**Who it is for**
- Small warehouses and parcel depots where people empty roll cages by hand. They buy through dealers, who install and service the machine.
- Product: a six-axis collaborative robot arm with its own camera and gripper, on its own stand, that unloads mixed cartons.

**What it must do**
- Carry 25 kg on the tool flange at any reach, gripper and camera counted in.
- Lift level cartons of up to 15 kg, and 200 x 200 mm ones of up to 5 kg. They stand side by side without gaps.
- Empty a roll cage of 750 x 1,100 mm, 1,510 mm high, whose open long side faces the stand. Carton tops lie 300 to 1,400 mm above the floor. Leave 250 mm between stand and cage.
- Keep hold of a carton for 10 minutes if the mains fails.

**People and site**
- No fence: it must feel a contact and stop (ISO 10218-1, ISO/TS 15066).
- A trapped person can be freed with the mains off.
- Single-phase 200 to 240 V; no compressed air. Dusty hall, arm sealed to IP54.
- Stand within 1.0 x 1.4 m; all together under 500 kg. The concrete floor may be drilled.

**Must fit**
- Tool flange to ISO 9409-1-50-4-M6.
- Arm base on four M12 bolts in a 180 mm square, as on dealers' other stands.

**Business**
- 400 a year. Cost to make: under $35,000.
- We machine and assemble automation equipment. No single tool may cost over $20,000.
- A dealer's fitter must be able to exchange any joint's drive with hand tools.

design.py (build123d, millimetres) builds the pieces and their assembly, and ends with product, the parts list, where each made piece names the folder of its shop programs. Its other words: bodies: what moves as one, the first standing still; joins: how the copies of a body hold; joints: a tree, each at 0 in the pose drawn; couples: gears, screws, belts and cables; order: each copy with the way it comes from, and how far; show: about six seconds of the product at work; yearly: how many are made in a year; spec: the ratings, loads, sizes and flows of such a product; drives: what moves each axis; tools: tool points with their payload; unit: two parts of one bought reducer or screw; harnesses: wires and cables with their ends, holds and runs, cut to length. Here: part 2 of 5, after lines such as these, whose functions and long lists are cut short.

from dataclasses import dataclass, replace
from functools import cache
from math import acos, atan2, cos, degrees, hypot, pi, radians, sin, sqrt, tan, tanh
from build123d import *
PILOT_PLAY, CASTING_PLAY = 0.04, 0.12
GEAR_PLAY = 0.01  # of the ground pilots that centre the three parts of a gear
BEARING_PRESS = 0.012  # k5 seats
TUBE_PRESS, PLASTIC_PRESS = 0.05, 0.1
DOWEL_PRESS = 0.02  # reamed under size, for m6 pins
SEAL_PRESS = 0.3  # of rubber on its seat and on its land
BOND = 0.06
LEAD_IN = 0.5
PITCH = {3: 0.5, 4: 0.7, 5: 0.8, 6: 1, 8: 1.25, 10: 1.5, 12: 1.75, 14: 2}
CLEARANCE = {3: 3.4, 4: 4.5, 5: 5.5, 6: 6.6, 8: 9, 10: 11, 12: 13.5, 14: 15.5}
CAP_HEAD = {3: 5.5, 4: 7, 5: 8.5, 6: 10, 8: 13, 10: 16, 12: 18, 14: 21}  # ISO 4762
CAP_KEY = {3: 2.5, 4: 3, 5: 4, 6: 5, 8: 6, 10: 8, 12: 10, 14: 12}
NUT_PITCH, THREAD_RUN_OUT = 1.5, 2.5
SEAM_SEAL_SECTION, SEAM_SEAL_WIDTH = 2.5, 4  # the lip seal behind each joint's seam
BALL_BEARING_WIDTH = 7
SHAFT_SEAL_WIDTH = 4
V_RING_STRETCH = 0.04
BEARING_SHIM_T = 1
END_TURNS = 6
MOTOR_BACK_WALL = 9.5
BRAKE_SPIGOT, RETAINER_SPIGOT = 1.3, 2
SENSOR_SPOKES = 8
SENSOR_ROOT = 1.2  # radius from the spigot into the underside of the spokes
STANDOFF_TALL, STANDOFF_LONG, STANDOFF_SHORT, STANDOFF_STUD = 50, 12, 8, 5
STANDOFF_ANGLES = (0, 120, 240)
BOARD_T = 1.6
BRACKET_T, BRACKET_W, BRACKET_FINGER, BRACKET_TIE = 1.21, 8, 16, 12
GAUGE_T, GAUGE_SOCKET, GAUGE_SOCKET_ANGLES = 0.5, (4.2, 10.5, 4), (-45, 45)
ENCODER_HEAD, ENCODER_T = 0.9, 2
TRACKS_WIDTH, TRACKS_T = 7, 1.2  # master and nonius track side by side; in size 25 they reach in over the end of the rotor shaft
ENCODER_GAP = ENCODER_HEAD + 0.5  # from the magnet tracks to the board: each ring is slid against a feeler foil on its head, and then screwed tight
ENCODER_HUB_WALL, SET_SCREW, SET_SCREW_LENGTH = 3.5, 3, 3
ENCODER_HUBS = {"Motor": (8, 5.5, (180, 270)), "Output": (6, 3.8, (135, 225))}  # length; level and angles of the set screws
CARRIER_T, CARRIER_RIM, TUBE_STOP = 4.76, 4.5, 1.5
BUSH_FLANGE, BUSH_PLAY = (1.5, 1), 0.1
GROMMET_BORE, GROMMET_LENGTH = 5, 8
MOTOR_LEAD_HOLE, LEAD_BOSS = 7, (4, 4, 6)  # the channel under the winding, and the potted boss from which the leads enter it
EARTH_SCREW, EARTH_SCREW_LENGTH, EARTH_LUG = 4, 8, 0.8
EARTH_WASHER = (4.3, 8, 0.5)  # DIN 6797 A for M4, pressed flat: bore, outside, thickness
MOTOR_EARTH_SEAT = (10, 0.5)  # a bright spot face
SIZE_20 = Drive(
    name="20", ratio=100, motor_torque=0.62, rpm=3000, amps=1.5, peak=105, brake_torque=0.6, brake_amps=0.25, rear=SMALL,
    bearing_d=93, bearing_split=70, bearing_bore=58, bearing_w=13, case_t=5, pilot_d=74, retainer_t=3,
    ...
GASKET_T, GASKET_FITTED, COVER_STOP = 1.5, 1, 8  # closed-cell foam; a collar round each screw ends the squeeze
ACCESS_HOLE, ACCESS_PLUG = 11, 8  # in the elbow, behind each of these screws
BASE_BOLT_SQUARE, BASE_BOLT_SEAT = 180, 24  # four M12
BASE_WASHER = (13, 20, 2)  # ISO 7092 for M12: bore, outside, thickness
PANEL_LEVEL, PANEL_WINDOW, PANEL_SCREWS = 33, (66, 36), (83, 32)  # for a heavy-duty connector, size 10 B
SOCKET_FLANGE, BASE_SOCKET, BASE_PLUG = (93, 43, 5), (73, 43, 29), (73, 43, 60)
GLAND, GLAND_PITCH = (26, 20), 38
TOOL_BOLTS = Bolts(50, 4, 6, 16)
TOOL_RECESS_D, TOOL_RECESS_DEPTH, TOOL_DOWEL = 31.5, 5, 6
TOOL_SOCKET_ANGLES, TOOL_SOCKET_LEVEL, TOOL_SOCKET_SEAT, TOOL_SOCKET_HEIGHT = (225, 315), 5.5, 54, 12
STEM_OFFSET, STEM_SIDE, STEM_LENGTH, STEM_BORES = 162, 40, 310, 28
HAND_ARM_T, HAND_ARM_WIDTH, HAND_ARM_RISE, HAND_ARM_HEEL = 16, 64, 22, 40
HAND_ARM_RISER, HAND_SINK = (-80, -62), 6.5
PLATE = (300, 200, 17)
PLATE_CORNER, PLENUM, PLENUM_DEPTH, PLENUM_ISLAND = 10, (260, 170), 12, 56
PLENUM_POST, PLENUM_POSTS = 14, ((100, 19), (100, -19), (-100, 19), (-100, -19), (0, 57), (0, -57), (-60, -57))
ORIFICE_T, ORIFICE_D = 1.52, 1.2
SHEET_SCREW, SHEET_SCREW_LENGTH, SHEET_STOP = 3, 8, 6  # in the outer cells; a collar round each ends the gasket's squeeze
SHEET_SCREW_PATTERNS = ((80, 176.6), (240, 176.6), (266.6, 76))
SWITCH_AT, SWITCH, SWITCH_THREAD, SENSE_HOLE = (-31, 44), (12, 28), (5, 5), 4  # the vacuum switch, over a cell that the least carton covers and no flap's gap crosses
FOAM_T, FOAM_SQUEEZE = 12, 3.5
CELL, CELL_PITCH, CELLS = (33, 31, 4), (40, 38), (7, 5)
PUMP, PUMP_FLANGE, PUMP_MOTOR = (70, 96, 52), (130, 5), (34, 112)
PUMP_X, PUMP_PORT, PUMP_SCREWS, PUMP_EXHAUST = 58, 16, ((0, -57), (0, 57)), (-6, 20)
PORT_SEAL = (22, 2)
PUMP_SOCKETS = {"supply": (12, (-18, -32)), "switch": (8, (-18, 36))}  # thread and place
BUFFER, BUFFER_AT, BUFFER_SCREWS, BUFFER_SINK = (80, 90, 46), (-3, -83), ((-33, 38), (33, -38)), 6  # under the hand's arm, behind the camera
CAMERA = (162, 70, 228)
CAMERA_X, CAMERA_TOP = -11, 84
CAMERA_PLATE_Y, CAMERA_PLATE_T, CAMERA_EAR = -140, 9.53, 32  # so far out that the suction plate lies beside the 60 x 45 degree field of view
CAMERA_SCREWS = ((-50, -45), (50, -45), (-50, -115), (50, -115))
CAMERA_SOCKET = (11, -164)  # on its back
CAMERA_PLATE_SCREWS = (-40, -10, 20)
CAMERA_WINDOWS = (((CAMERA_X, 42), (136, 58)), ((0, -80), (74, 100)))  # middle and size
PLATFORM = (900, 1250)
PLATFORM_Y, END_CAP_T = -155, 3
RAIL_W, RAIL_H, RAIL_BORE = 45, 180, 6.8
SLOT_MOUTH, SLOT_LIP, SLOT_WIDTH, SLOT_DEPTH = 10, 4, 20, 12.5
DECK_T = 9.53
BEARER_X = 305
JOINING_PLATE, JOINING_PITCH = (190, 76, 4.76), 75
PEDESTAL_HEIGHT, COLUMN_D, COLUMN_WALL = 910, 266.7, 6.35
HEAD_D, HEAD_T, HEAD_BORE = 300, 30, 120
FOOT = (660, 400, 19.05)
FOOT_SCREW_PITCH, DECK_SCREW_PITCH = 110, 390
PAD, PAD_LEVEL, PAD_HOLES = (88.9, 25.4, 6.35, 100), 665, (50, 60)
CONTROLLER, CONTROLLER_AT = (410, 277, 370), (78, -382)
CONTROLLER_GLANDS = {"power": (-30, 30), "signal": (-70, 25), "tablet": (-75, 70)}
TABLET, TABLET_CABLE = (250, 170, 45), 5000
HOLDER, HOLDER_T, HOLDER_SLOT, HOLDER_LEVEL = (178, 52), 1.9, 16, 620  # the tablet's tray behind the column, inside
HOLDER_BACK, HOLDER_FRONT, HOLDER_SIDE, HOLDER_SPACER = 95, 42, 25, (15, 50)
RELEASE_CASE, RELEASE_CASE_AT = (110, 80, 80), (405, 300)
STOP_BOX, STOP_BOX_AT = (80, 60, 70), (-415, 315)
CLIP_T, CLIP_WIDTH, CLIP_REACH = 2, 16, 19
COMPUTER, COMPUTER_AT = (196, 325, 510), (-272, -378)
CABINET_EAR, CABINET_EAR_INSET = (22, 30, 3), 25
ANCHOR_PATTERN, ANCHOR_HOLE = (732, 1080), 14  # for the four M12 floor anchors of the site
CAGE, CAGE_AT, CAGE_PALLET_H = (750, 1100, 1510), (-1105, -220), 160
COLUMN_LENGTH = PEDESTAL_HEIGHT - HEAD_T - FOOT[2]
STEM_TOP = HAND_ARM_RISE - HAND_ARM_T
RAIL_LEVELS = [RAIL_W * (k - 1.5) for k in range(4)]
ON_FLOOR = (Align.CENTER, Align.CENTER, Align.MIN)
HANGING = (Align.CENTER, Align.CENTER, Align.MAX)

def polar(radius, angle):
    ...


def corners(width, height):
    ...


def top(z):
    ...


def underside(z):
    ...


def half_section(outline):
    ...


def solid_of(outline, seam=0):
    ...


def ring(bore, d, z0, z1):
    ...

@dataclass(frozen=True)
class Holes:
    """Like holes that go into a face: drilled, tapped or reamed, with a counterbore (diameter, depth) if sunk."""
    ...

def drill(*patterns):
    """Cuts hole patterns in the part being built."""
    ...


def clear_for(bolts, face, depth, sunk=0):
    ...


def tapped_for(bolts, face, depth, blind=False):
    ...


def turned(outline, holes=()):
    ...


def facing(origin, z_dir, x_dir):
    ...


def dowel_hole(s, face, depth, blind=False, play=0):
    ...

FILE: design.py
def bearing_nut(s, crest=0):
    """Clamps the bearing's inner ring on the hub, and is the land of the output seal. It takes a pin spanner. crest: height of the thread."""
    bore, pins = s.nut_d - 2 * crest, (s.nut_d + s.land_d) / 4 - 0.25
    outline = [(bore, s.bearing_top, crest + 0.3), (s.land_d, s.bearing_top, 0.3), (s.land_d, s.hub_top, LEAD_IN), (bore, s.hub_top, crest + 0.3)]
    return outline, [Holes(top(s.hub_top), ((pins, 0), (-pins, 0)), s.dowel / 2 + 1, 4, blind=True)]


@cache
def make_bearing_nut(s):
    return turned(*bearing_nut(s))


def output_hub(s):
    """Joins flexspline and torque sensor. Its skirt carries the bearing's inner ring, between a lip and the nut. A shoulder in its bore stops the cable tube."""
    low, seat, boss, shoulder = s.case_t - 3, s.bearing_bore + BEARING_PRESS, s.boss_d + GEAR_PLAY, s.bearing_top - THREAD_RUN_OUT
    mouth = s.flex_face - min(s.boss_t - 1.5, 4)
    outline = [(s.flex_d + 2, low, 0.3), (s.land_d, low, 0.3), (s.land_d, s.case_t), (seat, s.case_t), (seat, shoulder, LEAD_IN), (s.nut_d, shoulder), (s.nut_d, s.hub_top, 1),
               (s.sensor_ring, s.hub_top, 0.3), (s.sensor_ring, s.hub_face), (s.tube_bore, s.hub_face, 0.3), (s.tube_bore, s.tube_top), (s.tube_d, s.tube_top), (s.tube_d, s.flex_face, 0.3),
               (boss, s.flex_face), (boss, mouth, 0.3), (s.flex_d + 2, mouth)]
    thread = s.sensor_bolts.length - s.output + s.hub_face + 1.5 * PITCH[s.sensor_bolts.d]
    return outline, [tapped_for(s.flex_bolts, top(s.hub_face), s.hub_face - s.flex_face), tapped_for(s.sensor_bolts, top(s.hub_face), thread, blind=True)]


@cache
def make_output_hub(s):
    return turned(*output_hub(s))


def clamp_ring(s, stock=0, edge=()):
    """Takes the heads of the flexspline's screws. It bears within the boss, and its rounded edge falls away from the diaphragm. stock: what is ground off its back."""
    bore, back = s.tube_d + 2, s.flex_floor - s.clamp_t - stock
    return [(bore, back), (s.clamp_d, back), (s.clamp_d, s.flex_floor, *edge), (bore, s.flex_floor, 0.3)], [clear_for(s.flex_bolts, top(s.flex_floor), s.clamp_t)]


@cache
def make_clamp_ring(s):
    outline, holes = clamp_ring(s)
    with BuildPart() as clamp:
        revolve(half_section(outline), Axis.Z)
        fillet(clamp.faces().sort_by(Axis.Z)[-1].outer_wire().edges(), s.clamp_edge)
        drill(*holes)
    return clamp.part


def standoff_spots(rear):
    return tuple(polar(rear.standoff_circle / 2, angle) for angle in STANDOFF_ANGLES)


def torque_sensor(s, root=()):
    spigot, rim = s.sensor_ring - PILOT_PLAY, s.sensor_d - CASTING_PLAY
    outline = [(s.tube_bore, s.hub_face, 0.3), (spigot, s.hub_face, LEAD_IN), (spigot, s.hub_top + 1, *root), (rim, s.hub_top + 1, LEAD_IN), (rim, s.output, 0.8),
               (s.tube_bore, s.output, 2)]
    holes = [clear_for(s.sensor_bolts, top(s.output), s.output - s.hub_face), tapped_for(s.link_bolts, top(s.output), s.sensor_t),
             dowel_hole(s, top(s.output), 1.5 * s.dowel, blind=True, play=-DOWEL_PRESS)]
    if s is not SIZE_20:
        holes.append(Holes(top(s.output), standoff_spots(s.rear)[1:], 3, STANDOFF_STUD + 1, "tap", blind=True))
    return outline, holes


def sensor_windows(s):
    """Middle radius, width and half angle of the slots between the spokes."""
    radius, width = (s.sensor_rim + s.sensor_ring + 1) / 4, (s.sensor_rim - s.sensor_ring - 1) / 2
    return radius, width, 180 / SENSOR_SPOKES - (s.spoke + width) / radius * 90 / pi


@cache
def make_torque_sensor(s):
    """A hub and a rim joined by eight gauged spokes, cut from bar that is sold quenched and tempered to 30 HRC."""
    (outline, holes), (radius, width, half) = torque_sensor(s), sensor_windows(s)
    with BuildPart() as sensor:
        revolve(half_section(outline), Axis.Z)
        fillet(sensor.faces().filter_by(Plane.XY).sort_by(Axis.Z)[1].inner_wires()[0].edges(), SENSOR_ROOT)
        with BuildSketch(top(s.output)):
            with PolarLocations(0, SENSOR_SPOKES, 180 / SENSOR_SPOKES):
                SlotArc(Edge.make_circle(radius, start_angle=-half, end_angle=half), width)
        extrude(amount=-s.sensor_t - SENSOR_ROOT, mode=Mode.SUBTRACT)
        drill(*holes)
    return sensor.part


def front_shield(s):
    """Closes the gear's grease room, and carries the shaft seal and the front rotor bearing."""
    boss, spigot, pilot, high = s.ball_d + 5, s.stator_d - GEAR_PLAY, s.flex_d + 1 - GEAR_PLAY, s.shield_top
    seat = s.front_bearing + BALL_BEARING_WIDTH
    outline = [(s.ball_d, s.front_bearing, 0.3), (boss, s.front_bearing, 0.3), (boss, s.motor_face - 2), (spigot, s.motor_face - 2, 0.3), (spigot, s.motor_face),
               (s.spline_d, s.motor_face, 0.3), (s.spline_d, s.spline_bottom, 0.3), (pilot, s.spline_bottom), (pilot, high, 0.3), (s.shaft_seal_d, high, 0.3),
               (s.shaft_seal_d, high - SHAFT_SEAL_WIDTH), (s.ball_d - 4, high - SHAFT_SEAL_WIDTH), (s.ball_d - 4, seat), (s.ball_d, seat)]
    return outline, [clear_for(s.spline_bolts, underside(s.motor_face), s.shield_t)]


@cache
def make_front_shield(s):
    return turned(*front_shield(s))


def motor_side(s, angle, z):
    """A place on the rim of the motor housing's back wall; x runs toward the output."""
    return Plane((*polar(s.motor_d / 2, angle), z), (0, 0, 1), (*polar(1, angle), 0))


def motor_earth_thread(s):
    face = motor_side(s, s.earth_angle, s.motor_floor - EARTH_SCREW)
    return Holes(face, ((0, 0),), EARTH_SCREW, EARTH_SCREW_LENGTH + MOTOR_EARTH_SEAT[1], "tap", blind=True, sunk=MOTOR_EARTH_SEAT)


def motor_housing(s):
    """A channel in its back wall lies open under the winding: the stator's leads are threaded through it first, and drawn out as the stator goes in."""
    under, shim, seat = s.motor_face - s.motor_flange, s.rear_bearing - BEARING_SHIM_T, s.ball_d + GEAR_PLAY
    outline = [(s.ball_d - 5, s.motor_back, 0.3), (s.motor_d, s.motor_back, LEAD_IN), (s.motor_d, under), (s.spline_d, under, 0.3), (s.spline_d, s.motor_face, 0.3),
               (s.stator_d, s.motor_face, 0.3), (s.stator_d, s.stator_bottom), (s.stator_d - 3, s.stator_bottom), (s.stator_d - 3, s.motor_floor),
               (seat, s.motor_floor, 0.3), (seat, shim), (s.ball_d - 5, shim)]
    leads = Holes(motor_side(s, s.lead_angle, s.lead_level), ((0, 0),), MOTOR_LEAD_HOLE, (s.motor_d - s.heads_bore) / 2 + 0.5, blind=True, flat=True)
    return outline, [clear_for(s.spline_bolts, top(s.motor_face), s.motor_flange), tapped_for(s.brake_bolts, underside(s.motor_back), MOTOR_BACK_WALL), leads, motor_earth_thread(s)]


@cache
def make_motor_housing(s):
    return turned(*motor_housing(s))


def rotor_shaft(s):
    journal, seat, (low, high) = s.shaft_d + BEARING_PRESS, s.wave_seat - GEAR_PLAY, s.wave_span
    return [(s.shaft_bore, s.shaft_end, 0.3), (s.tail_d, s.shaft_end, 0.3), (s.tail_d, s.rear_bearing - 1), (journal, s.rear_bearing), (journal, s.motor_floor),
            (s.rotor_seat, s.motor_floor, 0.3), (s.rotor_seat, s.front_bearing, 0.3), (journal, s.front_bearing), (journal, low, 0.3), (seat, low),
            (seat, high - (s.wave_seat - s.shaft_thread) / 2), (s.shaft_thread, high), (s.shaft_thread, s.shaft_tip, 0.3), (s.shaft_bore, s.shaft_tip, 0.3)], []


@cache
def make_rotor_shaft(s):
    with BuildPart() as shaft:
        revolve(half_section(rotor_shaft(s)[0]), Axis.Z)
        with Locations(*[(0, side * (s.tail_flats / 2 + 2), s.shaft_end) for side in (-1, 1)]):  # flats for brake disc and encoder ring
            Box(s.tail_d, 4, s.motor_back - s.shaft_end, align=ON_FLOOR, mode=Mode.SUBTRACT)
        with Locations(*[(0, side * (s.wave_flats / 2 + 2), s.wave_span[0]) for side in (-1, 1)]):  # flats for the wave generator
            Box(s.wave_seat, 4, s.spline_w, align=ON_FLOOR, mode=Mode.SUBTRACT)
    return shaft.part


def rotor_nut(s, crest=0):
    """Clamps wave generator, seal sleeve and front bearing against the shaft's shoulder. It takes a pin spanner. crest: height of the thread."""
    bore, d = s.shaft_thread - 2 * crest, s.wave_seat + 13
    outline = [(bore, s.spline_top, crest + 0.3), (d, s.spline_top, 0.3), (d, s.shaft_tip, 0.3), (bore, s.shaft_tip, crest + 0.3)]
    return outline, [Holes(top(s.shaft_tip), ((d / 2 - 2.5, 0), (2.5 - d / 2, 0)), 2.5, 3, blind=True)]


@cache
def make_rotor_nut(s):
    return turned(*rotor_nut(s))


def cable_tube(s):
    """Turns with the output and shields the harness from the rotor. It is pressed home in the hub; its other end carries the output's encoder ring and runs in a bush."""
    stock, seat = s.tube_stock, s.tube_d + TUBE_PRESS
    return [(s.tube_bore, s.tube_end, 0.3), (s.tube_journal, s.tube_end, 0.3), (s.tube_journal, s.board_level), (stock, s.board_level + 1),
            (stock, s.flex_face - 2), (seat, s.flex_face - 1), (seat, s.tube_top, 0.3), (s.tube_bore, s.tube_top, 0.3)], []


@cache
def make_cable_tube(s):
    return turned(*cable_tube(s))


def tube_bush(s):
    """Keeps the output's encoder ring true to its head. Its bore closes by as much as it is pressed; its flange lies in the carrier's recess, in J1 to J5 under the cable bracket."""
    bore, seat, d = s.tube_journal + BUSH_PLAY + PLASTIC_PRESS, s.rear.bush_seat + PLASTIC_PRESS, s.rear.bush_seat + 2 * BUSH_FLANGE[0]
    back, shoulder, front = s.carrier_back + 0.1, s.carrier_back + BUSH_FLANGE[1], s.carrier_back + CARRIER_T
    return [(bore, back), (d, back), (d, shoulder), (seat, shoulder), (seat, front, 0.3), (bore, front, 0.3)], []


@cache
def make_tube_bush(s):
    return turned(*tube_bush(s))


def carrier_outline(rear):
    with BuildSketch(mode=Mode.PRIVATE) as star:
        hub = Circle(rear.bush_seat / 2 + CARRIER_RIM)
        with PolarLocations(rear.standoff_circle / 4, len(STANDOFF_ANGLES)):
            SlotCenterToCenter(rear.standoff_circle / 2, BRACKET_W)
        fillet([corner for corner in star.vertices() if hypot(corner.X, corner.Y) < hub.radius + 0.1], 3)
    return star.sketch


def carrier_holes(rear):
    """The bored seat of the bush, with the recess for its flange, and the screw holes."""
    return (Holes(top(CARRIER_T), ((0, 0),), rear.bush_seat, CARRIER_T, sunk=(rear.bush_seat + 2 * BUSH_FLANGE[0] + 0.4, BUSH_FLANGE[1])),
            Holes(top(CARRIER_T), standoff_spots(rear), CLEARANCE[3], CARRIER_T))


@cache
def make_tube_carrier(rear):
    """Leads the tube's side load into the standoffs, past the board. It centres itself on the tube before its screws are tightened."""
    with BuildPart() as carrier:
        extrude(carrier_outline(rear), CARRIER_T)
        drill(*carrier_holes(rear))
        chamfer(carrier.edges().filter_by(GeomType.CIRCLE).filter_by(lambda edge: abs(2 * edge.radius - rear.bush_seat) < 0.01).sort_by(Axis.Z)[-1], LEAD_IN)
    return carrier.part


@cache
def make_joint_board(rear):
    with BuildPart() as board:
        with BuildSketch():
            Circle(rear.board_d / 2)
            Circle(rear.board_hole / 2, mode=Mode.SUBTRACT)
            with Locations(*standoff_spots(rear)):
                Circle(1.6, mode=Mode.SUBTRACT)
        extrude(amount=BOARD_T)
    return board.part


def bracket_foot(rear, reach):
    """A strap between two standoffs, with a tongue that runs toward the axis as far as x = reach."""
    x, y = standoff_spots(rear)[1]
    with BuildSketch(mode=Mode.PRIVATE) as foot:
        with Locations((x, 0)):
            SlotCenterToCenter(2 * y, BRACKET_W, rotation=90)
            Rectangle(reach - x, BRACKET_W - 2, align=(Align.MIN, Align.CENTER))
        with Locations((x, y), (x, -y)):
            Circle(CLEARANCE[3] / 2, mode=Mode.SUBTRACT)
    return foot.sketch


@cache
def make_cable_bracket(rear):
    """The harness is tied to its finger, which stands beside the axis."""
    bend = -rear.bundle_room - 2 * BRACKET_T
    with BuildPart() as bracket:
        extrude(bracket_foot(rear, bend), BRACKET_T)
        with BuildSketch(Plane.XZ):
            with Locations((bend, 2 * BRACKET_T)):
                Circle(2 * BRACKET_T)
                Circle(BRACKET_T, mode=Mode.SUBTRACT)
                Rectangle(2 * BRACKET_T, 2 * BRACKET_T, align=(Align.MIN, Align.MAX), mode=Mode.INTERSECT)
            with Locations((bend + BRACKET_T, 2 * BRACKET_T)):
                Rectangle(BRACKET_T, BRACKET_FINGER - 2 * BRACKET_T, align=Align.MIN)
        extrude(amount=BRACKET_W / 2 - 1, both=True)
    return bracket.part


# ================================================================ Hand
STEM_SPOTS = corners(STEM_BORES, STEM_BORES)
HAND_ARM_HOLES = [
    clear_for(TOOL_BOLTS, underside(-HAND_ARM_T), HAND_ARM_T, sunk=HAND_SINK),
    Holes(top(0), ((TOOL_BOLTS.circle / 2, 0),), TOOL_DOWEL - DOWEL_PRESS, 10, "ream", blind=True),
    Holes(top(HAND_ARM_RISE), tuple((x - STEM_OFFSET, y) for x, y in STEM_SPOTS), CLEARANCE[6], HAND_ARM_T, sunk=(11, HAND_SINK)),
    Holes(Plane((0, CAMERA_PLATE_Y, -HAND_ARM_T / 2), (1, 0, 0), (0, -1, 0)), tuple((x, 0) for x in CAMERA_PLATE_SCREWS), 6, 16, "tap", blind=True),
    Holes(underside(-HAND_ARM_T), tuple((BUFFER_AT[0] + x, -BUFFER_AT[1] - y) for x, y in BUFFER_SCREWS), 5, 12, "tap", blind=True),
]


def hand_arm_plan():
    with BuildSketch(mode=Mode.PRIVATE) as plan:
        half, tip, heel, step = HAND_ARM_WIDTH / 2, -STEM_OFFSET - STEM_SIDE / 2 - 3, HAND_ARM_HEEL, HAND_ARM_RISER[1] + 8
        Polygon((tip, -half), (step, -half), (step, CAMERA_PLATE_Y), (heel, CAMERA_PLATE_Y), (heel, half), (tip, half), align=None)
        fillet(plan.vertices(), 9)
    return plan.sketch


@cache
def make_hand_arm():
    """A cranked arm from the tool flange to the stem."""
    with BuildPart() as arm:
        extrude(top(-HAND_ARM_T) * hand_arm_plan(), HAND_ARM_T + HAND_ARM_RISE)
        with Locations((HAND_ARM_RISER[1], 0, 0)):
            Box(200, -2 * CAMERA_PLATE_Y, 50, align=(Align.MIN, Align.CENTER, Align.MIN), mode=Mode.SUBTRACT)
        with Locations((HAND_ARM_RISER[0], 0, STEM_TOP)):
            Box(200, 200, 50, align=(Align.MAX, Align.CENTER, Align.MAX), mode=Mode.SUBTRACT)
        revolve(half_section([(0, 0), (TOOL_RECESS_D - PILOT_PLAY, 0), (TOOL_RECESS_D - PILOT_PLAY, TOOL_RECESS_DEPTH - 1, LEAD_IN), (0, TOOL_RECESS_DEPTH - 1)]), Axis.Z)
        drill(*HAND_ARM_HOLES)
    return arm.part


def t_slot(mouth, lip, width, depth):
    """The section of a slot that opens at the origin toward +x."""
    half = [(1, mouth / 2), (-lip, mouth / 2), (-lip, width / 2), (-depth + (width - mouth) / 2, width / 2), (-depth, mouth / 2)]
    return [*half, *[(x, -y) for x, y in half[::-1]]]


def stem_section():
    with BuildSketch(mode=Mode.PRIVATE) as section:
        RectangleRounded(STEM_SIDE, STEM_SIDE, 3)
        with PolarLocations(STEM_SIDE / 2, 4):
            Polygon(*t_slot(8, 3, 16, 11), align=None, mode=Mode.SUBTRACT)
        Circle(5, mode=Mode.SUBTRACT)
        with Locations(*STEM_SPOTS):
            Circle(2.5, mode=Mode.SUBTRACT)
    return section.sketch


STEM_THREADS = [Holes(face, STEM_SPOTS, 6, 18, "tap") for face in (top(STEM_LENGTH), underside(0))]


@cache
def make_stem():
    with BuildPart() as stem:
        extrude(stem_section(), STEM_LENGTH)
        drill(*STEM_THREADS)
    return stem.part


SHEET_SPOTS = tuple(spot for pattern in SHEET_SCREW_PATTERNS for spot in corners(*pattern))
PUMP_SPOTS = tuple((PUMP_X + x, y) for x, y in PUMP_SCREWS)
PLATE_HOLES_BELOW = [
    Holes(underside(GASKET_FITTED - PLATE[2]), STEM_SPOTS, CLEARANCE[6], PLATE[2] - GASKET_FITTED, sunk=(11, HAND_SINK)),
    Holes(underside(-PLATE[2]), SHEET_SPOTS, SHEET_SCREW, SHEET_SCREW_LENGTH, "tap", blind=True),
]
PLATE_HOLES_ABOVE = [
    Holes(top(0), ((PUMP_X, 0),), PUMP_PORT, PLATE[2] - PLENUM_DEPTH),
    Holes(top(0), (*PUMP_SPOTS, SWITCH_AT), 5, 9, "tap", blind=True),
    Holes(top(0), (SWITCH_AT,), SENSE_HOLE, PLATE[2] - GASKET_FITTED),
]


def gasket_seat(margin):
    """All of the plate's underside but the collars."""
    with BuildSketch(mode=Mode.PRIVATE) as seat:
        RectangleRounded(PLATE[0] + 2 * margin, PLATE[1] + 2 * margin, PLATE_CORNER)
        with Locations(*SHEET_SPOTS):
            Circle(SHEET_STOP / 2, mode=Mode.SUBTRACT)
    return seat.sketch


def plenum():
    """The vacuum room, with an island under the stem and posts that keep the orifice sheet flat. The switch's bore passes through one of them."""
    with BuildSketch(mode=Mode.PRIVATE) as room:
        RectangleRounded(*PLENUM, PLATE_CORNER)
        Circle(PLENUM_ISLAND / 2, mode=Mode.SUBTRACT)
        with Locations(*PUMP_SPOTS, SWITCH_AT, *PLENUM_POSTS):
            Circle(PLENUM_POST / 2, mode=Mode.SUBTRACT)
    return room.sketch


@cache
def make_suction_plate():
    with BuildPart() as plate:
        with BuildSketch():
            RectangleRounded(*PLATE[:2], PLATE_CORNER)
        extrude(amount=-PLATE[2])
        extrude(top(-PLATE[2]) * gasket_seat(1), GASKET_FITTED, mode=Mode.SUBTRACT)
        extrude(top(-PLATE[2]) * plenum(), PLENUM_DEPTH, mode=Mode.SUBTRACT)
        drill(*PLATE_HOLES_BELOW, *PLATE_HOLES_ABOVE)
    return plate.part


CELL_SPOTS = tuple((at.position.X, at.position.Y) for at in GridLocations(*CELL_PITCH, *CELLS) if at.position.length)  # none under the stem
ORIFICES = Holes(top(ORIFICE_T), CELL_SPOTS, ORIFICE_D, ORIFICE_T)


@cache
def make_plenum_gasket():
    """Self-adhesive, on the orifice sheet. It seals the rim, the stem's screws and the switch's bore."""
    with BuildPart() as gasket:
        with BuildSketch():
            RectangleRounded(*PLATE[:2], PLATE_CORNER)
            for spots, d in ((CELL_SPOTS, 10), (SHEET_SPOTS, SHEET_STOP + 0.4), ((SWITCH_AT,), SENSE_HOLE + 1)):
                with Locations(*spots):
                    Circle(d / 2, mode=Mode.SUBTRACT)
        extrude(amount=GASKET_T)
    return gasket.part

@cache
def make_orifice_sheet():
    """An orifice over each cell keeps its leak under 8 l/min if it lies beside the carton. The sheet comes off with pad and gasket, and lays plenum and stem screws open."""
    with BuildPart() as sheet:
        with BuildSketch():
            RectangleRounded(*PLATE[:2], PLATE_CORNER)
            for spots, d in ((SHEET_SPOTS, CLEARANCE[SHEET_SCREW]), ((SWITCH_AT,), SENSE_HOLE)):
                with Locations(*spots):
                    Circle(d / 2, mode=Mode.SUBTRACT)
        extrude(amount=ORIFICE_T)
        drill(ORIFICES)
    return sheet.part


@cache
def make_foam_pad():
    """Wholly covered it holds 500 N on liner of 50 s Gurley, 390 N at 25 s and 345 N at 20 s. With only 15 cells covered it holds 165 to 125 N, with 10 cells 100 to 75 N."""
    with BuildPart() as pad:
        with BuildSketch():
            RectangleRounded(*PLATE[:2], PLATE_CORNER)
            with Locations(*CELL_SPOTS):
                RectangleRounded(*CELL, mode=Mode.SUBTRACT)
        extrude(amount=FOAM_T)
    return pad.part


CAMERA_PLATE_HOLES = Holes(top(CAMERA_PLATE_T), tuple((x, -HAND_ARM_T / 2) for x in CAMERA_PLATE_SCREWS), CLEARANCE[6], CAMERA_PLATE_T, sunk=(11, HAND_SINK))


@cache
def make_camera_plate():
    left, right, low = CAMERA_X - CAMERA[0] / 2, CAMERA_X + CAMERA[0] / 2, CAMERA_TOP - CAMERA[2]
    with BuildPart() as plate:
        with BuildSketch() as outline:
            Polygon((left - 14, low), (right, low), (right, CAMERA_TOP), (left - CAMERA_EAR, CAMERA_TOP), (left - CAMERA_EAR, CAMERA_TOP - 12), (left - 10, CAMERA_TOP - 20),
                    (left - 10, 0), (left - CAMERA_EAR, -16), (left - CAMERA_EAR, low + 22), align=None)
            fillet(outline.vertices(), 3)
            with Locations(*CAMERA_SCREWS):
                Circle(CLEARANCE[6] / 2, mode=Mode.SUBTRACT)
            for middle, size in CAMERA_WINDOWS:
                with Locations(middle):
                    RectangleRounded(*size, 10, mode=Mode.SUBTRACT)
        extrude(amount=CAMERA_PLATE_T)
        drill(CAMERA_PLATE_HOLES)
    return plate.part


# ================================================================ Pedestal and platform
def pedestal_head(stock=0):
    """stock: what is ground off the top after welding."""
    outline = [(HEAD_BORE, -HEAD_T, 1), (HEAD_D, -HEAD_T, 5), (HEAD_D, stock, 2 + stock), (HEAD_BORE, stock, 1 + stock)]
    return outline, [Holes(top(stock), corners(BASE_BOLT_SQUARE, BASE_BOLT_SQUARE), 12, HEAD_T + stock, "tap")]


@cache
def make_pedestal_head():
    return turned(*pedestal_head())


@cache
def make_column():
    return turned(ring(COLUMN_D - 2 * COLUMN_WALL, COLUMN_D, 0, COLUMN_LENGTH))


PAD_THREADS = Holes(Plane((0, 0, 0), (1, 0, 0), (0, -1, 0)), corners(*PAD_HOLES), 8, PAD[2], "tap")


@cache
def make_column_pad():
    """A length of channel, welded on by its legs, for fittings."""
    width, height, wall, length = PAD
    with BuildPart() as pad:
        with BuildSketch():
            Rectangle(width, height, align=(Align.CENTER, Align.MIN))
            with Locations((0, wall)):
                Rectangle(width - 2 * wall, height, align=(Align.CENTER, Align.MIN), mode=Mode.SUBTRACT)
        extrude(amount=length / 2, both=True)
        drill(PAD_THREADS)
    return pad.part


SIDE_RAIL_X, CROSS_RAIL_Y = (PLATFORM[0] - RAIL_W) / 2, (PLATFORM[1] - RAIL_W) / 2
FOOT_SPOTS = [(side * BEARER_X, (k - 1.5) * FOOT_SCREW_PITCH) for side in (-1, 1) for k in range(4)]
DECK_SPOTS = [(side * SIDE_RAIL_X, PLATFORM_Y + (k - 1.5) * DECK_SCREW_PITCH) for side in (-1, 1) for k in range(4)]
ANCHOR_SPOTS = [(x, PLATFORM_Y + y) for x, y in corners(*ANCHOR_PATTERN)]
CLIP_SPOTS = ((350, 110), (392, 75))


def cabinet_spots(size, at=(0, 0)):
    return tuple((at[0] + x, at[1] + y) for x, y in corners(size[0] + CABINET_EAR[0], size[1] - 2 * CABINET_EAR_INSET))


def case_spots(size, at=(0, 0)):
    return tuple((at[0], at[1] + side * (size[0] + CABINET_EAR[0]) / 2) for side in (-1, 1))


CABINET_SPOTS = cabinet_spots(CONTROLLER, CONTROLLER_AT) + cabinet_spots(COMPUTER, COMPUTER_AT) + case_spots(RELEASE_CASE, RELEASE_CASE_AT) + case_spots(STOP_BOX, STOP_BOX_AT)
DECK_THREADS = Holes(top(DECK_T), CLIP_SPOTS + CABINET_SPOTS, 8, DECK_T, "tap")


@cache
def make_pedestal_foot():
    with BuildPart() as foot:
        with BuildSketch():
            RectangleRounded(*FOOT[:2], 20)
            with Locations(*FOOT_SPOTS):
                Circle(CLEARANCE[8] / 2, mode=Mode.SUBTRACT)
        extrude(amount=FOOT[2])
    return foot.part


@cache
def make_deck():
    with BuildPart() as deck:
        with BuildSketch():
            with Locations((0, PLATFORM_Y)):
                RectangleRounded(*PLATFORM, 5)
            with Locations(*FOOT_SPOTS, *DECK_SPOTS):
                Circle(CLEARANCE[8] / 2 + 0.3, mode=Mode.SUBTRACT)
            with Locations(*ANCHOR_SPOTS):
                Circle(ANCHOR_HOLE / 2, mode=Mode.SUBTRACT)
        extrude(amount=DECK_T)
        drill(DECK_THREADS)
    return deck.part


def rail_section():
    """A 45 x 180 profile with ten slots."""
    slot = t_slot(SLOT_MOUTH, SLOT_LIP, SLOT_WIDTH, SLOT_DEPTH)
    with BuildSketch(mode=Mode.PRIVATE) as section:
        RectangleRounded(RAIL_W, RAIL_H, 3)
        with PolarLocations(0, 2):
            with Locations(*[Pos(RAIL_W / 2, y) for y in RAIL_LEVELS], Pos(0, RAIL_H / 2) * Rot(0, 0, 90)):
                Polygon(*slot, align=None, mode=Mode.SUBTRACT)
        with GridLocations(0, RAIL_W, 1, 4):
            Circle(RAIL_BORE / 2, mode=Mode.SUBTRACT)
        with GridLocations(0, RAIL_W, 1, 3):
            RectangleRounded(RAIL_W - 6, RAIL_W - SLOT_WIDTH - 6, 2, mode=Mode.SUBTRACT)
        with Locations(*corners(RAIL_W - 12.5, RAIL_H - 12.5)):
            RectangleRounded(6.5, 6.5, 1, mode=Mode.SUBTRACT)
    return section.sketch


def end_threads(length, levels):
    return [Holes(face, tuple((0, way * y) for y in levels), 8, 26, "tap") for face, way in ((top(length / 2), 1), (underside(-length / 2), -1))]


RAIL_SIDE = Plane((RAIL_W / 2, 0, 0), (0, 0, -1), (1, 0, 0))
CROSS_RAIL_LENGTH, BEARER_LENGTH = PLATFORM[0] - 2 * RAIL_W, PLATFORM[1] - 2 * RAIL_W
RAILS = {
    "Side rail": (PLATFORM[1], [Holes(RAIL_SIDE, corners(2 * CROSS_RAIL_Y, 2 * RAIL_LEVELS[3]), CLEARANCE[8], RAIL_W, sunk=(14, SLOT_DEPTH + 0.5))]),
    "Cross rail": (CROSS_RAIL_LENGTH, [Holes(RAIL_SIDE, tuple((side * BEARER_X, y) for side in (-1, 1) for y in RAIL_LEVELS[2:]), CLEARANCE[8], RAIL_W),
                                       *end_threads(CROSS_RAIL_LENGTH, RAIL_LEVELS[::3])]),
    "Bearer": (BEARER_LENGTH, end_threads(BEARER_LENGTH, RAIL_LEVELS[2:])),
}


@cache
def make_rail(name):
    length, holes = RAILS[name]
    with BuildPart() as rail:
        extrude(top(-length / 2) * rail_section(), length)
        drill(*holes)
    return rail.part


@cache
def make_joining_plate():
    with BuildPart() as plate:
        with BuildSketch():
            RectangleRounded(*JOINING_PLATE[:2], 3)
            with GridLocations(JOINING_PITCH, RAIL_W, 3, 2):
                Circle(CLEARANCE[8] / 2, mode=Mode.SUBTRACT)
        extrude(amount=JOINING_PLATE[2])
    return plate.part


HOLDER_FLOOR = HOLDER[0] - 2 * HOLDER_T, HOLDER[1] - 2 * HOLDER_T  # between the bends
HOLDER_SCREW_LEVEL = PAD_LEVEL + PAD_HOLES[1] / 2 - HOLDER_LEVEL
# Each wall: the way that it faces, its distance from the middle to the bend, its length and its height.
HOLDER_WALLS = [(90 * k, HOLDER_FLOOR[k % 2] / 2, HOLDER_FLOOR[1 - k % 2] - 4 * HOLDER_T, height) for k, height in enumerate((HOLDER_SIDE, HOLDER_FRONT, HOLDER_SIDE, HOLDER_BACK))]


def holder_slot():
    """The tablet's cable leaves through the floor and the front wall."""
    with BuildSketch(mode=Mode.PRIVATE) as slot:
        SlotCenterPoint((0, HOLDER_FRONT), (0, 0), HOLDER_SLOT)
    return slot.sketch


@cache
def make_tablet_holder():
    t = HOLDER_T
    with BuildPart() as tray:
        Box(*HOLDER_FLOOR, t, align=ON_FLOOR)
        for angle, reach, length, height in HOLDER_WALLS:
            across = Plane((*polar(reach, angle), 2 * t), (*polar(1, angle), 0), (*polar(1, angle - 90), 0))
            with BuildSketch(across):
                Circle(2 * t)
                Circle(t, mode=Mode.SUBTRACT)
                Rectangle(2 * t, 2 * t, align=(Align.MIN, Align.MAX), mode=Mode.INTERSECT)
                with Locations((t, 0)):
                    Rectangle(t, height - 2 * t, align=Align.MIN)
            extrude(amount=length / 2, both=True)
            fillet(tray.edges(Select.LAST).group_by(Axis.Z)[-1].sort_by(SortBy.LENGTH)[:2], 2 * t)
        extrude(holder_slot(), HOLDER_FRONT, mode=Mode.SUBTRACT)
        drill(Holes(Plane.XZ.offset(HOLDER[1] / 2 + t), tuple((side * PAD_HOLES[0] / 2, HOLDER_SCREW_LEVEL) for side in (-1, 1)), CLEARANCE[8], t))
    return tray.part


# ================================================================ Bought parts
@cache
def make_cap_screw(d, length):
    with BuildPart() as screw:
        revolve(half_section([(0, -length), (d, -length, min(0.12 * d, 0.6)), (d, 0), (CAP_HEAD[d], 0), (CAP_HEAD[d], d, 0.1 * d), (0, d)]), Axis.Z)
        with BuildSketch(top(d)):
            RegularPolygon(CAP_KEY[d] / 2, 6, major_radius=False)
        extrude(amount=-0.55 * d, mode=Mode.SUBTRACT)
    return screw.part


@cache
def make_button_screw(length):
    """ISO 7380, M8."""
    with BuildPart() as screw:
        with BuildSketch(Plane.XZ):
            with BuildLine():
                Polyline((3.2, 4.4), (0, 4.4), (0, -length), (3.4, -length), (4, 0.6 - length), (4, 0), (7, 0), (7, 0.7))
                RadiusArc((3.2, 4.4), (7, 0.7), 8)
            make_face()
        revolve(axis=Axis.Z)
        with BuildSketch(top(4.4)):
            RegularPolygon(2.5, 6, major_radius=False)
        extrude(amount=-2.8, mode=Mode.SUBTRACT)
    return screw.part


@cache
def make_set_screw():
    """ISO 4026, M3 x 3."""
    with BuildPart() as screw:
        revolve(half_section([(0, -SET_SCREW_LENGTH), (SET_SCREW, -SET_SCREW_LENGTH, 0.4), (SET_SCREW, 0), (0, 0)]), Axis.Z)
        with BuildSketch():
            RegularPolygon(0.75, 6, major_radius=False)
        extrude(amount=-1.2, mode=Mode.SUBTRACT)
    return screw.part


@cache
def make_tapping_screw():
    return turned([(0, -9.5), (2.9, -9.5, 0.8), (2.9, 0), (5.6, 0), (5.6, 2.2, 0.8), (0, 2.2)])


@cache
def make_dowel(d):
    """ISO 2338, m6, two and a half diameters long."""
    return turned([(0, 0), (d + 0.01, 0, 0.4), (d + 0.01, 2.5 * d, 0.4), (0, 2.5 * d)])


@cache
def make_standoff(length, stud=STANDOFF_STUD):
    with BuildPart() as standoff:
        with BuildSketch():
            RegularPolygon(2.5, 6, major_radius=False, rotation=30)
        extrude(amount=length)
        Cylinder(1.5, stud, align=HANGING)
        drill(Holes(top(length), ((0, 0),), 3, STANDOFF_STUD))
    return standoff.part


@cache
def make_output_bearing(s, outer):
    # Like its seal it is made to order for the gear, and is no catalogue size; its rollers are left out
    low, high = s.case_t, s.bearing_top
    if outer:
        bore, recess = s.bearing_split + 0.1, high - RETAINER_SPIGOT - 0.5
        return turned([(bore, low), (s.bearing_d, low, LEAD_IN), (s.bearing_d, high, 0.3), (s.collar_d, high, 0.3), (s.collar_d, recess), (bore, recess)],
                      [clear_for(bolts, top(high), s.bearing_w) for bolts in (s.case_bolts, s.tie_bolts)])
    return turned([(s.bearing_bore, low, LEAD_IN), (s.bearing_split, low), (s.bearing_split, high), (s.bearing_bore, high, LEAD_IN)])


@cache
def make_ball_bearing(s, outer):
    # The row of balls is drawn as a rib on the inner ring
    split, middle = (s.shaft_d + s.ball_d) / 2 + 0.1 * outer, BALL_BEARING_WIDTH / 2
    race = [(split, 0), (split, middle - 1.5), (split + 3, middle), (split, middle + 1.5), (split, BALL_BEARING_WIDTH)]
    seat = s.ball_d if outer else s.shaft_d
    return turned([*race, (seat, BALL_BEARING_WIDTH, 0.3), (seat, 0, 0.3)])


@cache
def make_circular_spline(s):
    outline = [(s.flex_d + 1, s.spline_bottom, 0.3), (s.spline_d, s.spline_bottom, LEAD_IN), (s.spline_d, s.spline_top, LEAD_IN),
               (s.flex_d + 0.2, s.spline_top), (s.flex_d + 0.2, s.wave_bottom), (s.flex_d + 1, s.wave_bottom)]
    return turned(outline, [clear_for(s.spline_bolts, top(s.spline_top), s.spline_w)])


@cache
def make_flexspline(s):
    # Its teeth and those of the circular spline are left out
    floor = s.flex_floor
    outline = [(s.flex_d - 2, s.wave_bottom), (s.flex_d, s.wave_bottom), (s.flex_d, floor + 1, 1), (s.boss_d, floor + 1), (s.boss_d, s.flex_face, 0.3),
               (s.tube_d + 2, s.flex_face), (s.tube_d + 2, floor), (s.flex_d - 2, floor, LEAD_IN)]
    return turned(outline, [clear_for(s.flex_bolts, top(s.flex_face), s.boss_t)])


def flatted_bore(d, flats, z):
    with BuildSketch(mode=Mode.PRIVATE) as bore:
        Circle(d / 2)
        Rectangle(d + 1, flats + BOND, mode=Mode.INTERSECT)
    return top(z) * bore.sketch


@cache
def make_wave_generator(s):
    """The cam, dished between its hub and its thin ball bearing."""
    hub, rim, web = s.wave_seat + 10, 0.8 * s.flex_d, s.spline_top - s.spline_w / 3
    with BuildPart() as cam:  # it is oval, and drawn round
        revolve(half_section([(0, s.wave_bottom), (s.flex_d - 2.1, s.wave_bottom), (s.flex_d - 2.1, s.spline_top, LEAD_IN), (rim, s.spline_top), (rim, web), (hub, web),
                              (hub, s.spline_top), (0, s.spline_top)]), Axis.Z)
        extrude(flatted_bore(s.wave_seat, s.wave_flats, s.wave_bottom), s.spline_w, mode=Mode.SUBTRACT)
    return cam.part


@cache
def make_stator(s):
    """Laminations between two potted heads of winding. The boss under the rear head clocks it in the housing's channel."""
    heads, low, high = s.heads_bore, s.stator_bottom, s.stator_top
    with BuildPart() as stator:
        revolve(half_section([(heads, low), (s.stator_d - BOND, low, LEAD_IN), (s.stator_d - BOND, high), (heads, high), (heads, high - END_TURNS),
                              (s.stator_bore, high - END_TURNS), (s.stator_bore, low + END_TURNS), (heads, low + END_TURNS)]), Axis.Z)
        with Locations(Rot(0, 0, s.lead_angle) * Pos(heads / 2, 0, low)):
            Box(*LEAD_BOSS, align=(Align.MIN, Align.CENTER, Align.MAX))
    return stator.part


@cache
def make_rotor(s):
    return turned(ring(s.rotor_seat + BOND, s.stator_bore - 1, s.stator_bottom + END_TURNS, s.stator_top - END_TURNS))


@cache
def make_motor_socket(s):
    """Its saddle lies over the channel of the motor housing. The crimped contacts of the stator's leads and of the earth lead snap into it."""
    with BuildPart() as socket:
        with Locations((s.motor_d / 2 + s.socket[0], 0, s.lead_level)):
            Box(s.socket[0] + 1, *s.socket[1:], align=(Align.MAX, Align.CENTER, Align.CENTER))
        Cylinder(s.motor_d / 2, -s.brake_back, align=HANGING, mode=Mode.SUBTRACT)
    return socket.part


def tail_bore(s):
    return flatted_bore(s.tail_d + BOND, s.tail_flats, s.shaft_end)


def brake_disc_d(s):
    return s.brake_bolts.circle - CAP_HEAD[s.brake_bolts.d] - 4


def brake_screw_seat(s):
    return s.motor_back - s.brake_bolts.length + 7


@cache
def make_brake(s):
    """Counter plate, and coil housing with armature and springs."""
    bore, room, plate = s.tail_d + 2, brake_disc_d(s) + 2, s.motor_back - 1.5
    spigot, tip = s.ball_d - 5 - PILOT_PLAY, s.motor_back + BRAKE_SPIGOT
    outline = [(bore, s.brake_back), (s.brake_d, s.brake_back, LEAD_IN), (s.brake_d, s.motor_back), (spigot, s.motor_back), (spigot, tip, 0.2), (bore, tip),
               (bore, plate), (room, plate), (room, plate - 4.6), (bore, plate - 4.6)]
    return turned(outline, [clear_for(s.brake_bolts, underside(s.brake_back), s.brake_w, sunk=brake_screw_seat(s) - s.brake_back),
                            Holes(underside(s.brake_back), standoff_spots(s.rear), 3, STANDOFF_STUD + 1.5)])


@cache
def make_brake_disc(s):
    with BuildPart() as disc:
        with Locations((0, 0, s.motor_back - 1.8)):
            Cylinder(brake_disc_d(s) / 2, 4, align=HANGING)
        extrude(tail_bore(s), 40, mode=Mode.SUBTRACT)
    return disc.part


def encoder_face(s, kind):
    """The magnet tracks of a ring; z runs into its hub. The two rings face opposite sides of the board.
    Their poles are 1.5 wide, so at the other ring's head, 3 further off, the field is down to 0.2%."""
    return top(s.board_level + ENCODER_GAP) if kind == "Motor" else underside(s.board_back - ENCODER_GAP)


def encoder_screws(s, kind):
    """Where the tips of a ring's two set screws bear, with z outward. One of the motor's ring bears on a flat."""
    _, level, angles = ENCODER_HUBS[kind]
    across, z = (s.tail_d, s.tail_flats) if kind == "Motor" else (s.tube_journal, s.tube_journal), encoder_face(s, kind).offset(level).origin.Z
    return [facing((*polar(d / 2, angle), z), (*polar(1, angle), 0), (0, 0, 1)) for d, angle in zip(across, angles)]


@cache
def make_encoder_ring(s, kind):
    bore, length = s.tail_d if kind == "Motor" else s.tube_d, ENCODER_HUBS[kind][0]
    with BuildPart() as magnet:
        with Locations(encoder_face(s, kind)):
            Cylinder(s.rear.ring_d / 2, ENCODER_T, align=ON_FLOOR)
            Cylinder(bore / 2 + ENCODER_HUB_WALL, length, align=ON_FLOOR)
        if kind == "Motor":
            extrude(flatted_bore(bore + PILOT_PLAY, s.tail_flats, s.board_level), STANDOFF_LONG, mode=Mode.SUBTRACT)
        else:
            drill(Holes(top(s.board_back), ((0, 0),), bore, STANDOFF_SHORT))
        with BuildSketch(encoder_face(s, kind)):
            Circle(s.rear.ring_d / 2)
            Circle(s.rear.ring_d / 2 - TRACKS_WIDTH, mode=Mode.SUBTRACT)
        extrude(amount=TRACKS_T)
        with Locations(*[at * Pos(0, 0, -1) for at in encoder_screws(s, kind)]):
            Cylinder(SET_SCREW / 2, ENCODER_HUB_WALL + 2, align=ON_FLOOR, mode=Mode.SUBTRACT)
    return magnet.part


def lip_seal(land, seat, z, width):
    lip, d = land - SEAL_PRESS, seat + SEAL_PRESS
    return turned([(land + 2, z), (d, z, LEAD_IN), (d, z + width), (land + 1, z + width), (lip, z + width - 1.6), (lip, z + width - 2.2)])


@cache
def make_output_seal(s):
    return lip_seal(s.land_d, s.seal_d, s.hub_top - s.seal_w, s.seal_w)


@cache
def make_shaft_seal(s):
    return lip_seal(s.sleeve_d, s.shaft_seal_d, s.shield_top - SHAFT_SEAL_WIDTH, SHAFT_SEAL_WIDTH)


@cache
def make_seal_sleeve(s):
    """The land of the shaft seal; it goes on after the front bearing."""
    low = s.front_bearing + BALL_BEARING_WIDTH
    return turned([(s.shaft_d, low, 0.3), (s.sleeve_d, low), (s.sleeve_d, s.wave_bottom, LEAD_IN), (s.shaft_d, s.wave_bottom)])


@cache
def make_seam_seal(s):
    """It sits in the link's skirt. A thin greased lip presses 0.02 N/mm on the hardened bearing ring, so that less than 0.5 N m passes by the torque sensor."""
    land, lip, d, low, high = s.bearing_d, s.bearing_d - SEAL_PRESS, s.skirt_bore + SEAL_PRESS, s.seam_seal, s.seam_seal + SEAM_SEAL_WIDTH
    return turned([(lip, low + 1), (land + 0.8, low + 0.5), (land + 2.6, high - 1), (d - 1.8, high - 1), (d - 1.8, low), (d, low), (d, high, 0.4), (land + 2, high)])


@cache
def make_tube_seal(s):
    """It grips the cable tube, and its lip runs on the rotor nut: no grease gets through the hollow shaft to the brake."""
    d, lip, z = s.tube_stock * (1 - V_RING_STRETCH), s.wave_seat + 3, s.shaft_tip - SEAL_PRESS
    return turned([(d, z + 2), (s.tube_stock + 1.5, z + 2), (lip - 1, z), (lip, z), (lip, z + 0.8), (s.tube_stock + 3, z + 2.8), (d + 8, z + 3), (d + 6, z + 6), (d, z + 6)])


@cache
def make_o_ring(bore, cord):
    with BuildPart() as seal:
        Torus((bore + cord) / 2, cord / 2)
    return seal.part


@cache
def make_bearing_shim(s):
    """Peeled until the rotor has no end float: the gear's thrust goes into the front shield one way, and through this into the housing the other."""
    return turned(ring(s.ball_d - 4, s.ball_d - 0.2, s.rear_bearing - BEARING_SHIM_T, s.rear_bearing))


@cache
def make_harness_grommet():
    """Grips the harness in the bore of the J6 sensor, so that no twist reaches gauges and sockets."""
    return turned([(GROMMET_BORE, 0), (SIZE_20.tube_bore + SEAL_PRESS, 0, LEAD_IN), (SIZE_20.tube_bore + SEAL_PRESS, GROMMET_LENGTH), (GROMMET_BORE, GROMMET_LENGTH, 1)])


@cache
def make_access_plug():
    return turned([(0, 0), (ACCESS_HOLE + SEAL_PRESS, 0, 1), (ACCESS_HOLE + SEAL_PRESS, ACCESS_PLUG), (4, ACCESS_PLUG), (4, 2 * ACCESS_PLUG), (0, 2 * ACCESS_PLUG)])


@cache
def make_gauge_foil(s):
    """Two strain gauge bridges on one foil ring, bonded across the spokes. Each has a socket; under the tool flange, a lead."""
    with BuildPart() as foil:
        revolve(half_section(ring(s.sensor_ring + 2, s.sensor_rim - 4, s.output, s.output + GAUGE_T)), Axis.Z)
        if s is not SIZE_20:
            with Locations(*[Rot(0, 0, angle) * Pos(s.gauge_radius, 0, s.output + GAUGE_T) for angle in GAUGE_SOCKET_ANGLES]):
                Box(*GAUGE_SOCKET, align=ON_FLOOR)
    return foil.part


@cache
def make_base_socket():
    """A bulkhead housing with its locking lever and gasket; the backs of its two inserts lie in the flange."""
    with BuildPart() as socket:
        for length, width, height in (SOCKET_FLANGE, BASE_SOCKET):
            with BuildSketch():
                RectangleRounded(length, width, 5)
            extrude(amount=height)
        with Locations((0, BASE_SOCKET[1] / 2, BASE_SOCKET[2])):
            Box(BASE_SOCKET[0] - 20, 12, 14, align=HANGING)
        drill(Holes(top(SOCKET_FLANGE[2]), corners(*PANEL_SCREWS), CLEARANCE[4], SOCKET_FLANGE[2]))
    return socket.part


def glands(face, spots):
    """Cable glands on a face of the part being built."""
    for x, y in spots:
        add(face.location * Pos(x, y) * solid_of([(0, 0), (GLAND[0], 0), (GLAND[0], GLAND[1], 3), (0, GLAND[1])]))


PLUG_UNDERSIDE = Plane((0, -BASE_PLUG[1] / 2, BASE_PLUG[2] / 2), (1, 0, 0), (0, -1, 0))
PLUG_GLANDS = {"power": (-GLAND_PITCH / 2, 0), "signal": (GLAND_PITCH / 2, 0)}


@cache
def make_base_plug():
    with BuildPart() as hood:
        Box(*BASE_PLUG, align=ON_FLOOR)
        fillet(hood.edges().filter_by(Axis.Z) + hood.edges().group_by(Axis.Z)[-1], 5)
        glands(PLUG_UNDERSIDE, PLUG_GLANDS.values())
    return hood.part


@cache
def make_base_washer():
    bore, d, thickness = BASE_WASHER
    return turned(ring(bore, d, 0, thickness))


@cache
def make_earth_washer():
    bore, d, thickness = EARTH_WASHER
    with BuildPart() as washer:
        with BuildSketch():
            Circle(d / 2)
            Circle(bore / 2, mode=Mode.SUBTRACT)
            with PolarLocations(d / 2, 8):
                Rectangle(2, 1.2, mode=Mode.SUBTRACT)
        extrude(amount=thickness)
    return washer.part


@cache
def make_tool_socket(d):
    with BuildPart() as socket:
        revolve(half_section([(0, -6), (d, -6, LEAD_IN), (d, TOOL_SOCKET_HEIGHT), (d - 2, TOOL_SOCKET_HEIGHT), (d - 2, 5), (0, 5)]), Axis.Z)
        with BuildSketch():
            RegularPolygon(d / 2 + 1, 6, major_radius=False)
        extrude(amount=4)
    return socket.part


@cache
def make_vacuum_pump():
    """The volute lies on the plate, with the motor above it; it blows out toward the camera."""
    with BuildPart() as pump:
        Box(*PUMP, align=ON_FLOOR)
        fillet(pump.edges().filter_by(Axis.Y).group_by(Axis.Z)[-1].sort_by(Axis.X)[-1], 20)
        with BuildSketch():
            RectangleRounded(PUMP[0], PUMP_FLANGE[0], 8)
        extrude(amount=PUMP_FLANGE[1])
        with Locations(((PUMP_MOTOR[0] - PUMP[0]) / 2 + 1, 0, 0)):
            Cylinder(PUMP_MOTOR[0] / 2, PUMP_MOTOR[1], align=ON_FLOOR)
        fillet(pump.edges().sort_by(Axis.Z)[-1], 12)
        for d, spot in PUMP_SOCKETS.values():
            with Locations((*spot, PUMP[2])):
                Cylinder(d / 2, TOOL_SOCKET_HEIGHT, align=ON_FLOOR)
        drill(Holes(top(PUMP_FLANGE[1]), PUMP_SCREWS, CLEARANCE[5], PUMP_FLANGE[1]), Holes(underside(0), ((0, 0),), PUMP_PORT, 30),
              Holes(Plane.XZ.offset(PUMP[1] / 2), (PUMP_EXHAUST,), PUMP_PORT + 2, PUMP[1] / 2 + 3))
        revolve(half_section(ring(PORT_SEAL[0] - 1, PORT_SEAL[0] + 4.6, 0, 0.8 * PORT_SEAL[1])), Axis.Z, mode=Mode.SUBTRACT)
    return pump.part


@cache
def make_vacuum_switch():
    (d, height), (port, length) = SWITCH, SWITCH_THREAD
    with BuildPart() as switch:
        revolve(half_section([(0, 0), (2, 0), (2, -length), (port, -length, LEAD_IN), (port, 0), (d - 1, 0), (d - 1, height, 1), (0, height)]), Axis.Z)
        with BuildSketch():
            RegularPolygon(d / 2, 6, major_radius=False)
        extrude(amount=6)
    return switch.part


@cache
def make_pump_buffer():
    """Eight 18650 cells and their board, in a case that hangs from z = 0."""
    with BuildPart() as case:
        Box(*BUFFER, align=HANGING)
        fillet(case.edges().filter_by(Axis.Z), 5)
        drill(Holes(underside(-BUFFER[2]), tuple((x, -y) for x, y in BUFFER_SCREWS), CLEARANCE[5], BUFFER[2], sunk=(CAP_HEAD[5] + 1, BUFFER_SINK)))
    return case.part


@cache
def make_camera():
    """Its back lies on y = 0 and its top on z = 0; two lenses and the projector look down."""
    width, depth, height = CAMERA
    with BuildPart() as camera:
        Box(width, depth - 4, height, align=(Align.CENTER, Align.MAX, Align.MAX))
        fillet(camera.edges().filter_by(Axis.Z), 6)
        with BuildSketch(Plane.XZ.offset(depth - 4)):
            with Locations((22, -height / 2)):
                RectangleRounded(56, height - 44, 5)
        extrude(amount=4)
        with Locations(*[(x, 4 - depth, -height / 2) for x in range(-66, -20, 9)]):
            Box(4, 6, height - 44, mode=Mode.SUBTRACT)
        drill(Holes(underside(-height), tuple((x, depth / 2 - 2) for x in (-52, 0, 52)), 34, 4),
              Holes(Plane((-CAMERA_X, 0, -CAMERA_TOP), (-1, 0, 0), (0, 1, 0)), CAMERA_SCREWS, 6, 12))
        with Locations(Plane((*CAMERA_SOCKET[:1], 0, CAMERA_SOCKET[1]), z_dir=(0, 1, 0))):
            Cylinder(4, TOOL_SOCKET_HEIGHT + 4, align=ON_FLOOR)
    return camera.part


@cache
def make_t_nut():
    """The rail's face is z = 0, and the slot runs along y."""
    with BuildPart() as nut:
        with BuildSketch(Plane.XZ):
            half = [(5.5, -11), (9.5, -7), (9.5, -SLOT_LIP), (4.8, -SLOT_LIP), (4.8, -1)]
            Polygon(*half, *[(-x, z) for x, z in half[::-1]], align=None)
        extrude(amount=10, both=True)
        drill(Holes(top(0), ((0, 0),), 8, 12))
    return nut.part


@cache
def make_end_cap():
    with BuildPart() as cap:
        with BuildSketch():
            RectangleRounded(RAIL_W, RAIL_H, 3)
        extrude(amount=END_CAP_T)
        with Locations(*[(0, y) for y in RAIL_LEVELS[1:3]]):
            Cylinder(RAIL_BORE / 2 + 0.03, 10, align=HANGING)  # the pegs are barbed
    return cap.part


@cache
def make_cable_clip(d):
    """A lined P-clip; its screw is at the origin, and the cable runs along y."""
    with BuildPart() as clip:
        with BuildSketch(Plane.XZ):
            with Locations((-CLIP_WIDTH / 2, 0)):
                Rectangle(CLIP_REACH + CLIP_WIDTH / 2, CLIP_T, align=Align.MIN)
            with Locations((CLIP_REACH, d / 2 + CLIP_T + 0.2)):
                Circle(d / 2 + CLIP_T)
                Circle(d / 2, mode=Mode.SUBTRACT)
        extrude(amount=CLIP_WIDTH / 2, both=True)
        Hole(4.2)
    return clip.part


def cabinet_body(size):
    """A box on two straps, whose ends take the screws from above."""
    with BuildPart() as body:
        Box(*size, align=ON_FLOOR)
        fillet(body.edges().filter_by(Axis.Y), 4)
        with GridLocations(0, size[1] - 2 * CABINET_EAR_INSET, 1, 2):
            Box(size[0] + 2 * CABINET_EAR[0], *CABINET_EAR[1:], align=ON_FLOOR)
        drill(Holes(top(CABINET_EAR[2]), cabinet_spots(size), CLEARANCE[8], CABINET_EAR[2]))
    return body.part


@cache
def make_controller():
    width, depth, height = CONTROLLER
    body, front = cabinet_body(CONTROLLER), Plane.XZ.offset(depth / 2)
    with BuildPart() as cabinet:
        add(body)
        with BuildSketch(front):  # door seam
            with Locations((0, height / 2)):
                RectangleRounded(width - 14, height - 14, 4)
                RectangleRounded(width - 18, height - 18, 2, mode=Mode.SUBTRACT)
        extrude(amount=-2, mode=Mode.SUBTRACT)
        with BuildSketch(front):  # fan hood
            with Locations((-62, height / 2)):
                RectangleRounded(200, height - 50, 6)
        extrude(amount=12)
        with BuildSketch(front.offset(12)):  # louvres and fan grilles
            with Locations(*[(-62, z) for z in (*range(42, 130, 12), *range(284, 335, 12))]):
                SlotOverall(176, 5)
            with Locations((-110, 190), (-14, 190)):
                for radius in (42, 30, 18):
                    Circle(radius)
                    Circle(radius - 8, mode=Mode.SUBTRACT)
        extrude(amount=-6, mode=Mode.SUBTRACT)
        with BuildSketch(front):  # main switch and door lock
            with Locations((130, 285)):
                Circle(30)
            with Locations((170, 168)):
                Circle(11)
        extrude(amount=8)
        with BuildSketch(front.offset(8)):
            with Locations((130, 285)):
                SlotOverall(58, 14, rotation=45)
        extrude(amount=16)
        glands(Plane.YZ.offset(width / 2), CONTROLLER_GLANDS.values())
    return cabinet.part


@cache
def make_computer():
    width, depth, height = COMPUTER
    body, front = cabinet_body(COMPUTER), Plane.XZ.offset(depth / 2)
    with BuildPart() as cabinet:
        add(body)
        with BuildSketch(front):  # door seam
            with Locations((0, height / 2)):
                RectangleRounded(width - 12, height - 12, 4)
                RectangleRounded(width - 15, height - 15, 3, mode=Mode.SUBTRACT)
        extrude(amount=-2, mode=Mode.SUBTRACT)
        with BuildSketch(front):  # lamp and lock
            with Locations((-52, 450), (56, 262)):
                Circle(11)
        extrude(amount=7)
    return cabinet.part


@cache
def make_deck_case(size):
    """A lidded case that lies along y, with an ear at each end."""
    length, width, height = size
    with BuildPart() as case:
        Box(width, length, height, align=ON_FLOOR)
        fillet(case.edges().filter_by(Axis.Z), 5)
        with BuildSketch(top(height - 12)):  # seam of the lid
            Rectangle(width, length)
            RectangleRounded(width - 2, length - 2, 4, mode=Mode.SUBTRACT)
        extrude(amount=1, mode=Mode.SUBTRACT)
        Box(CABINET_EAR[1], length + 2 * CABINET_EAR[0], CABINET_EAR[2], align=ON_FLOOR)
        drill(Holes(top(CABINET_EAR[2]), case_spots(size), CLEARANCE[8], CABINET_EAR[2]))
    return case.part


@cache
def make_holder_spacer():
    return turned(ring(8.4, HOLDER_SPACER[0], 0, HOLDER_SPACER[1]))


@cache
def make_teach_tablet():
    width, depth, height = TABLET
    with BuildPart() as tablet:
        Box(*TABLET, align=ON_FLOOR)
        fillet(tablet.edges().filter_by(Axis.Z), 15)
        with BuildSketch(top(height)):  # screen
            with Locations((-22, 0)):
                RectangleRounded(width - 70, depth - 26, 4)
        extrude(amount=-1.5, mode=Mode.SUBTRACT)
        with Locations((width / 2 - 28, depth / 2 - 28, height)):  # stop button
            add(solid_of([(0, 0), (20, 0), (20, 8), (34, 8), (34, 18, 3), (0, 18)]))
        with BuildSketch(Plane.XZ.offset(depth / 2)):  # enabling switch
            with Locations((0, height / 2)):
                SlotOverall(70, 20)
        extrude(amount=6)
    return tablet.part


CAGE_TUBE, CAGE_SOCKET = 25, 60
GATE_WIDTH, CAGE_SIDE_WIDTH = CAGE[0] - 110, CAGE[1] / 2 - 70
CAGE_PANELS = {"Cage gate": (GATE_WIDTH, [Pos(30, side * (CAGE[1] / 2 - 25)) for side in (-1, 1)]),
               "Cage side": (CAGE_SIDE_WIDTH, [Pos(25 - CAGE[0] / 2, side * (CAGE[1] / 4 - 10)) * Rot(0, 0, 90) for side in (-1, 1)])}


@cache
def make_cage_pallet():
    with BuildPart() as pallet:
        Box(*CAGE[:2], CAGE_PALLET_H, align=ON_FLOOR)
        fillet(pallet.edges().filter_by(Axis.Z), 15)
        with Locations(*[(side * CAGE[0] / 4.4, 0, 25) for side in (-1, 1)]):  # fork pockets
            Box(CAGE[0] / 3, CAGE[1], 70, align=ON_FLOOR, mode=Mode.SUBTRACT)
        with Locations(*[(0, side * CAGE[1] / 4.4, 25) for side in (-1, 1)]):
            Box(CAGE[0], CAGE[1] / 3, 70, align=ON_FLOOR, mode=Mode.SUBTRACT)
        with Locations(*[at * Pos(side * width / 2, 0, CAGE_PALLET_H) for width, places in CAGE_PANELS.values() for at in places for side in (-1, 1)]):
            Cylinder(CAGE_TUBE / 2, CAGE_SOCKET, align=HANGING, mode=Mode.SUBTRACT)
    return pallet.part
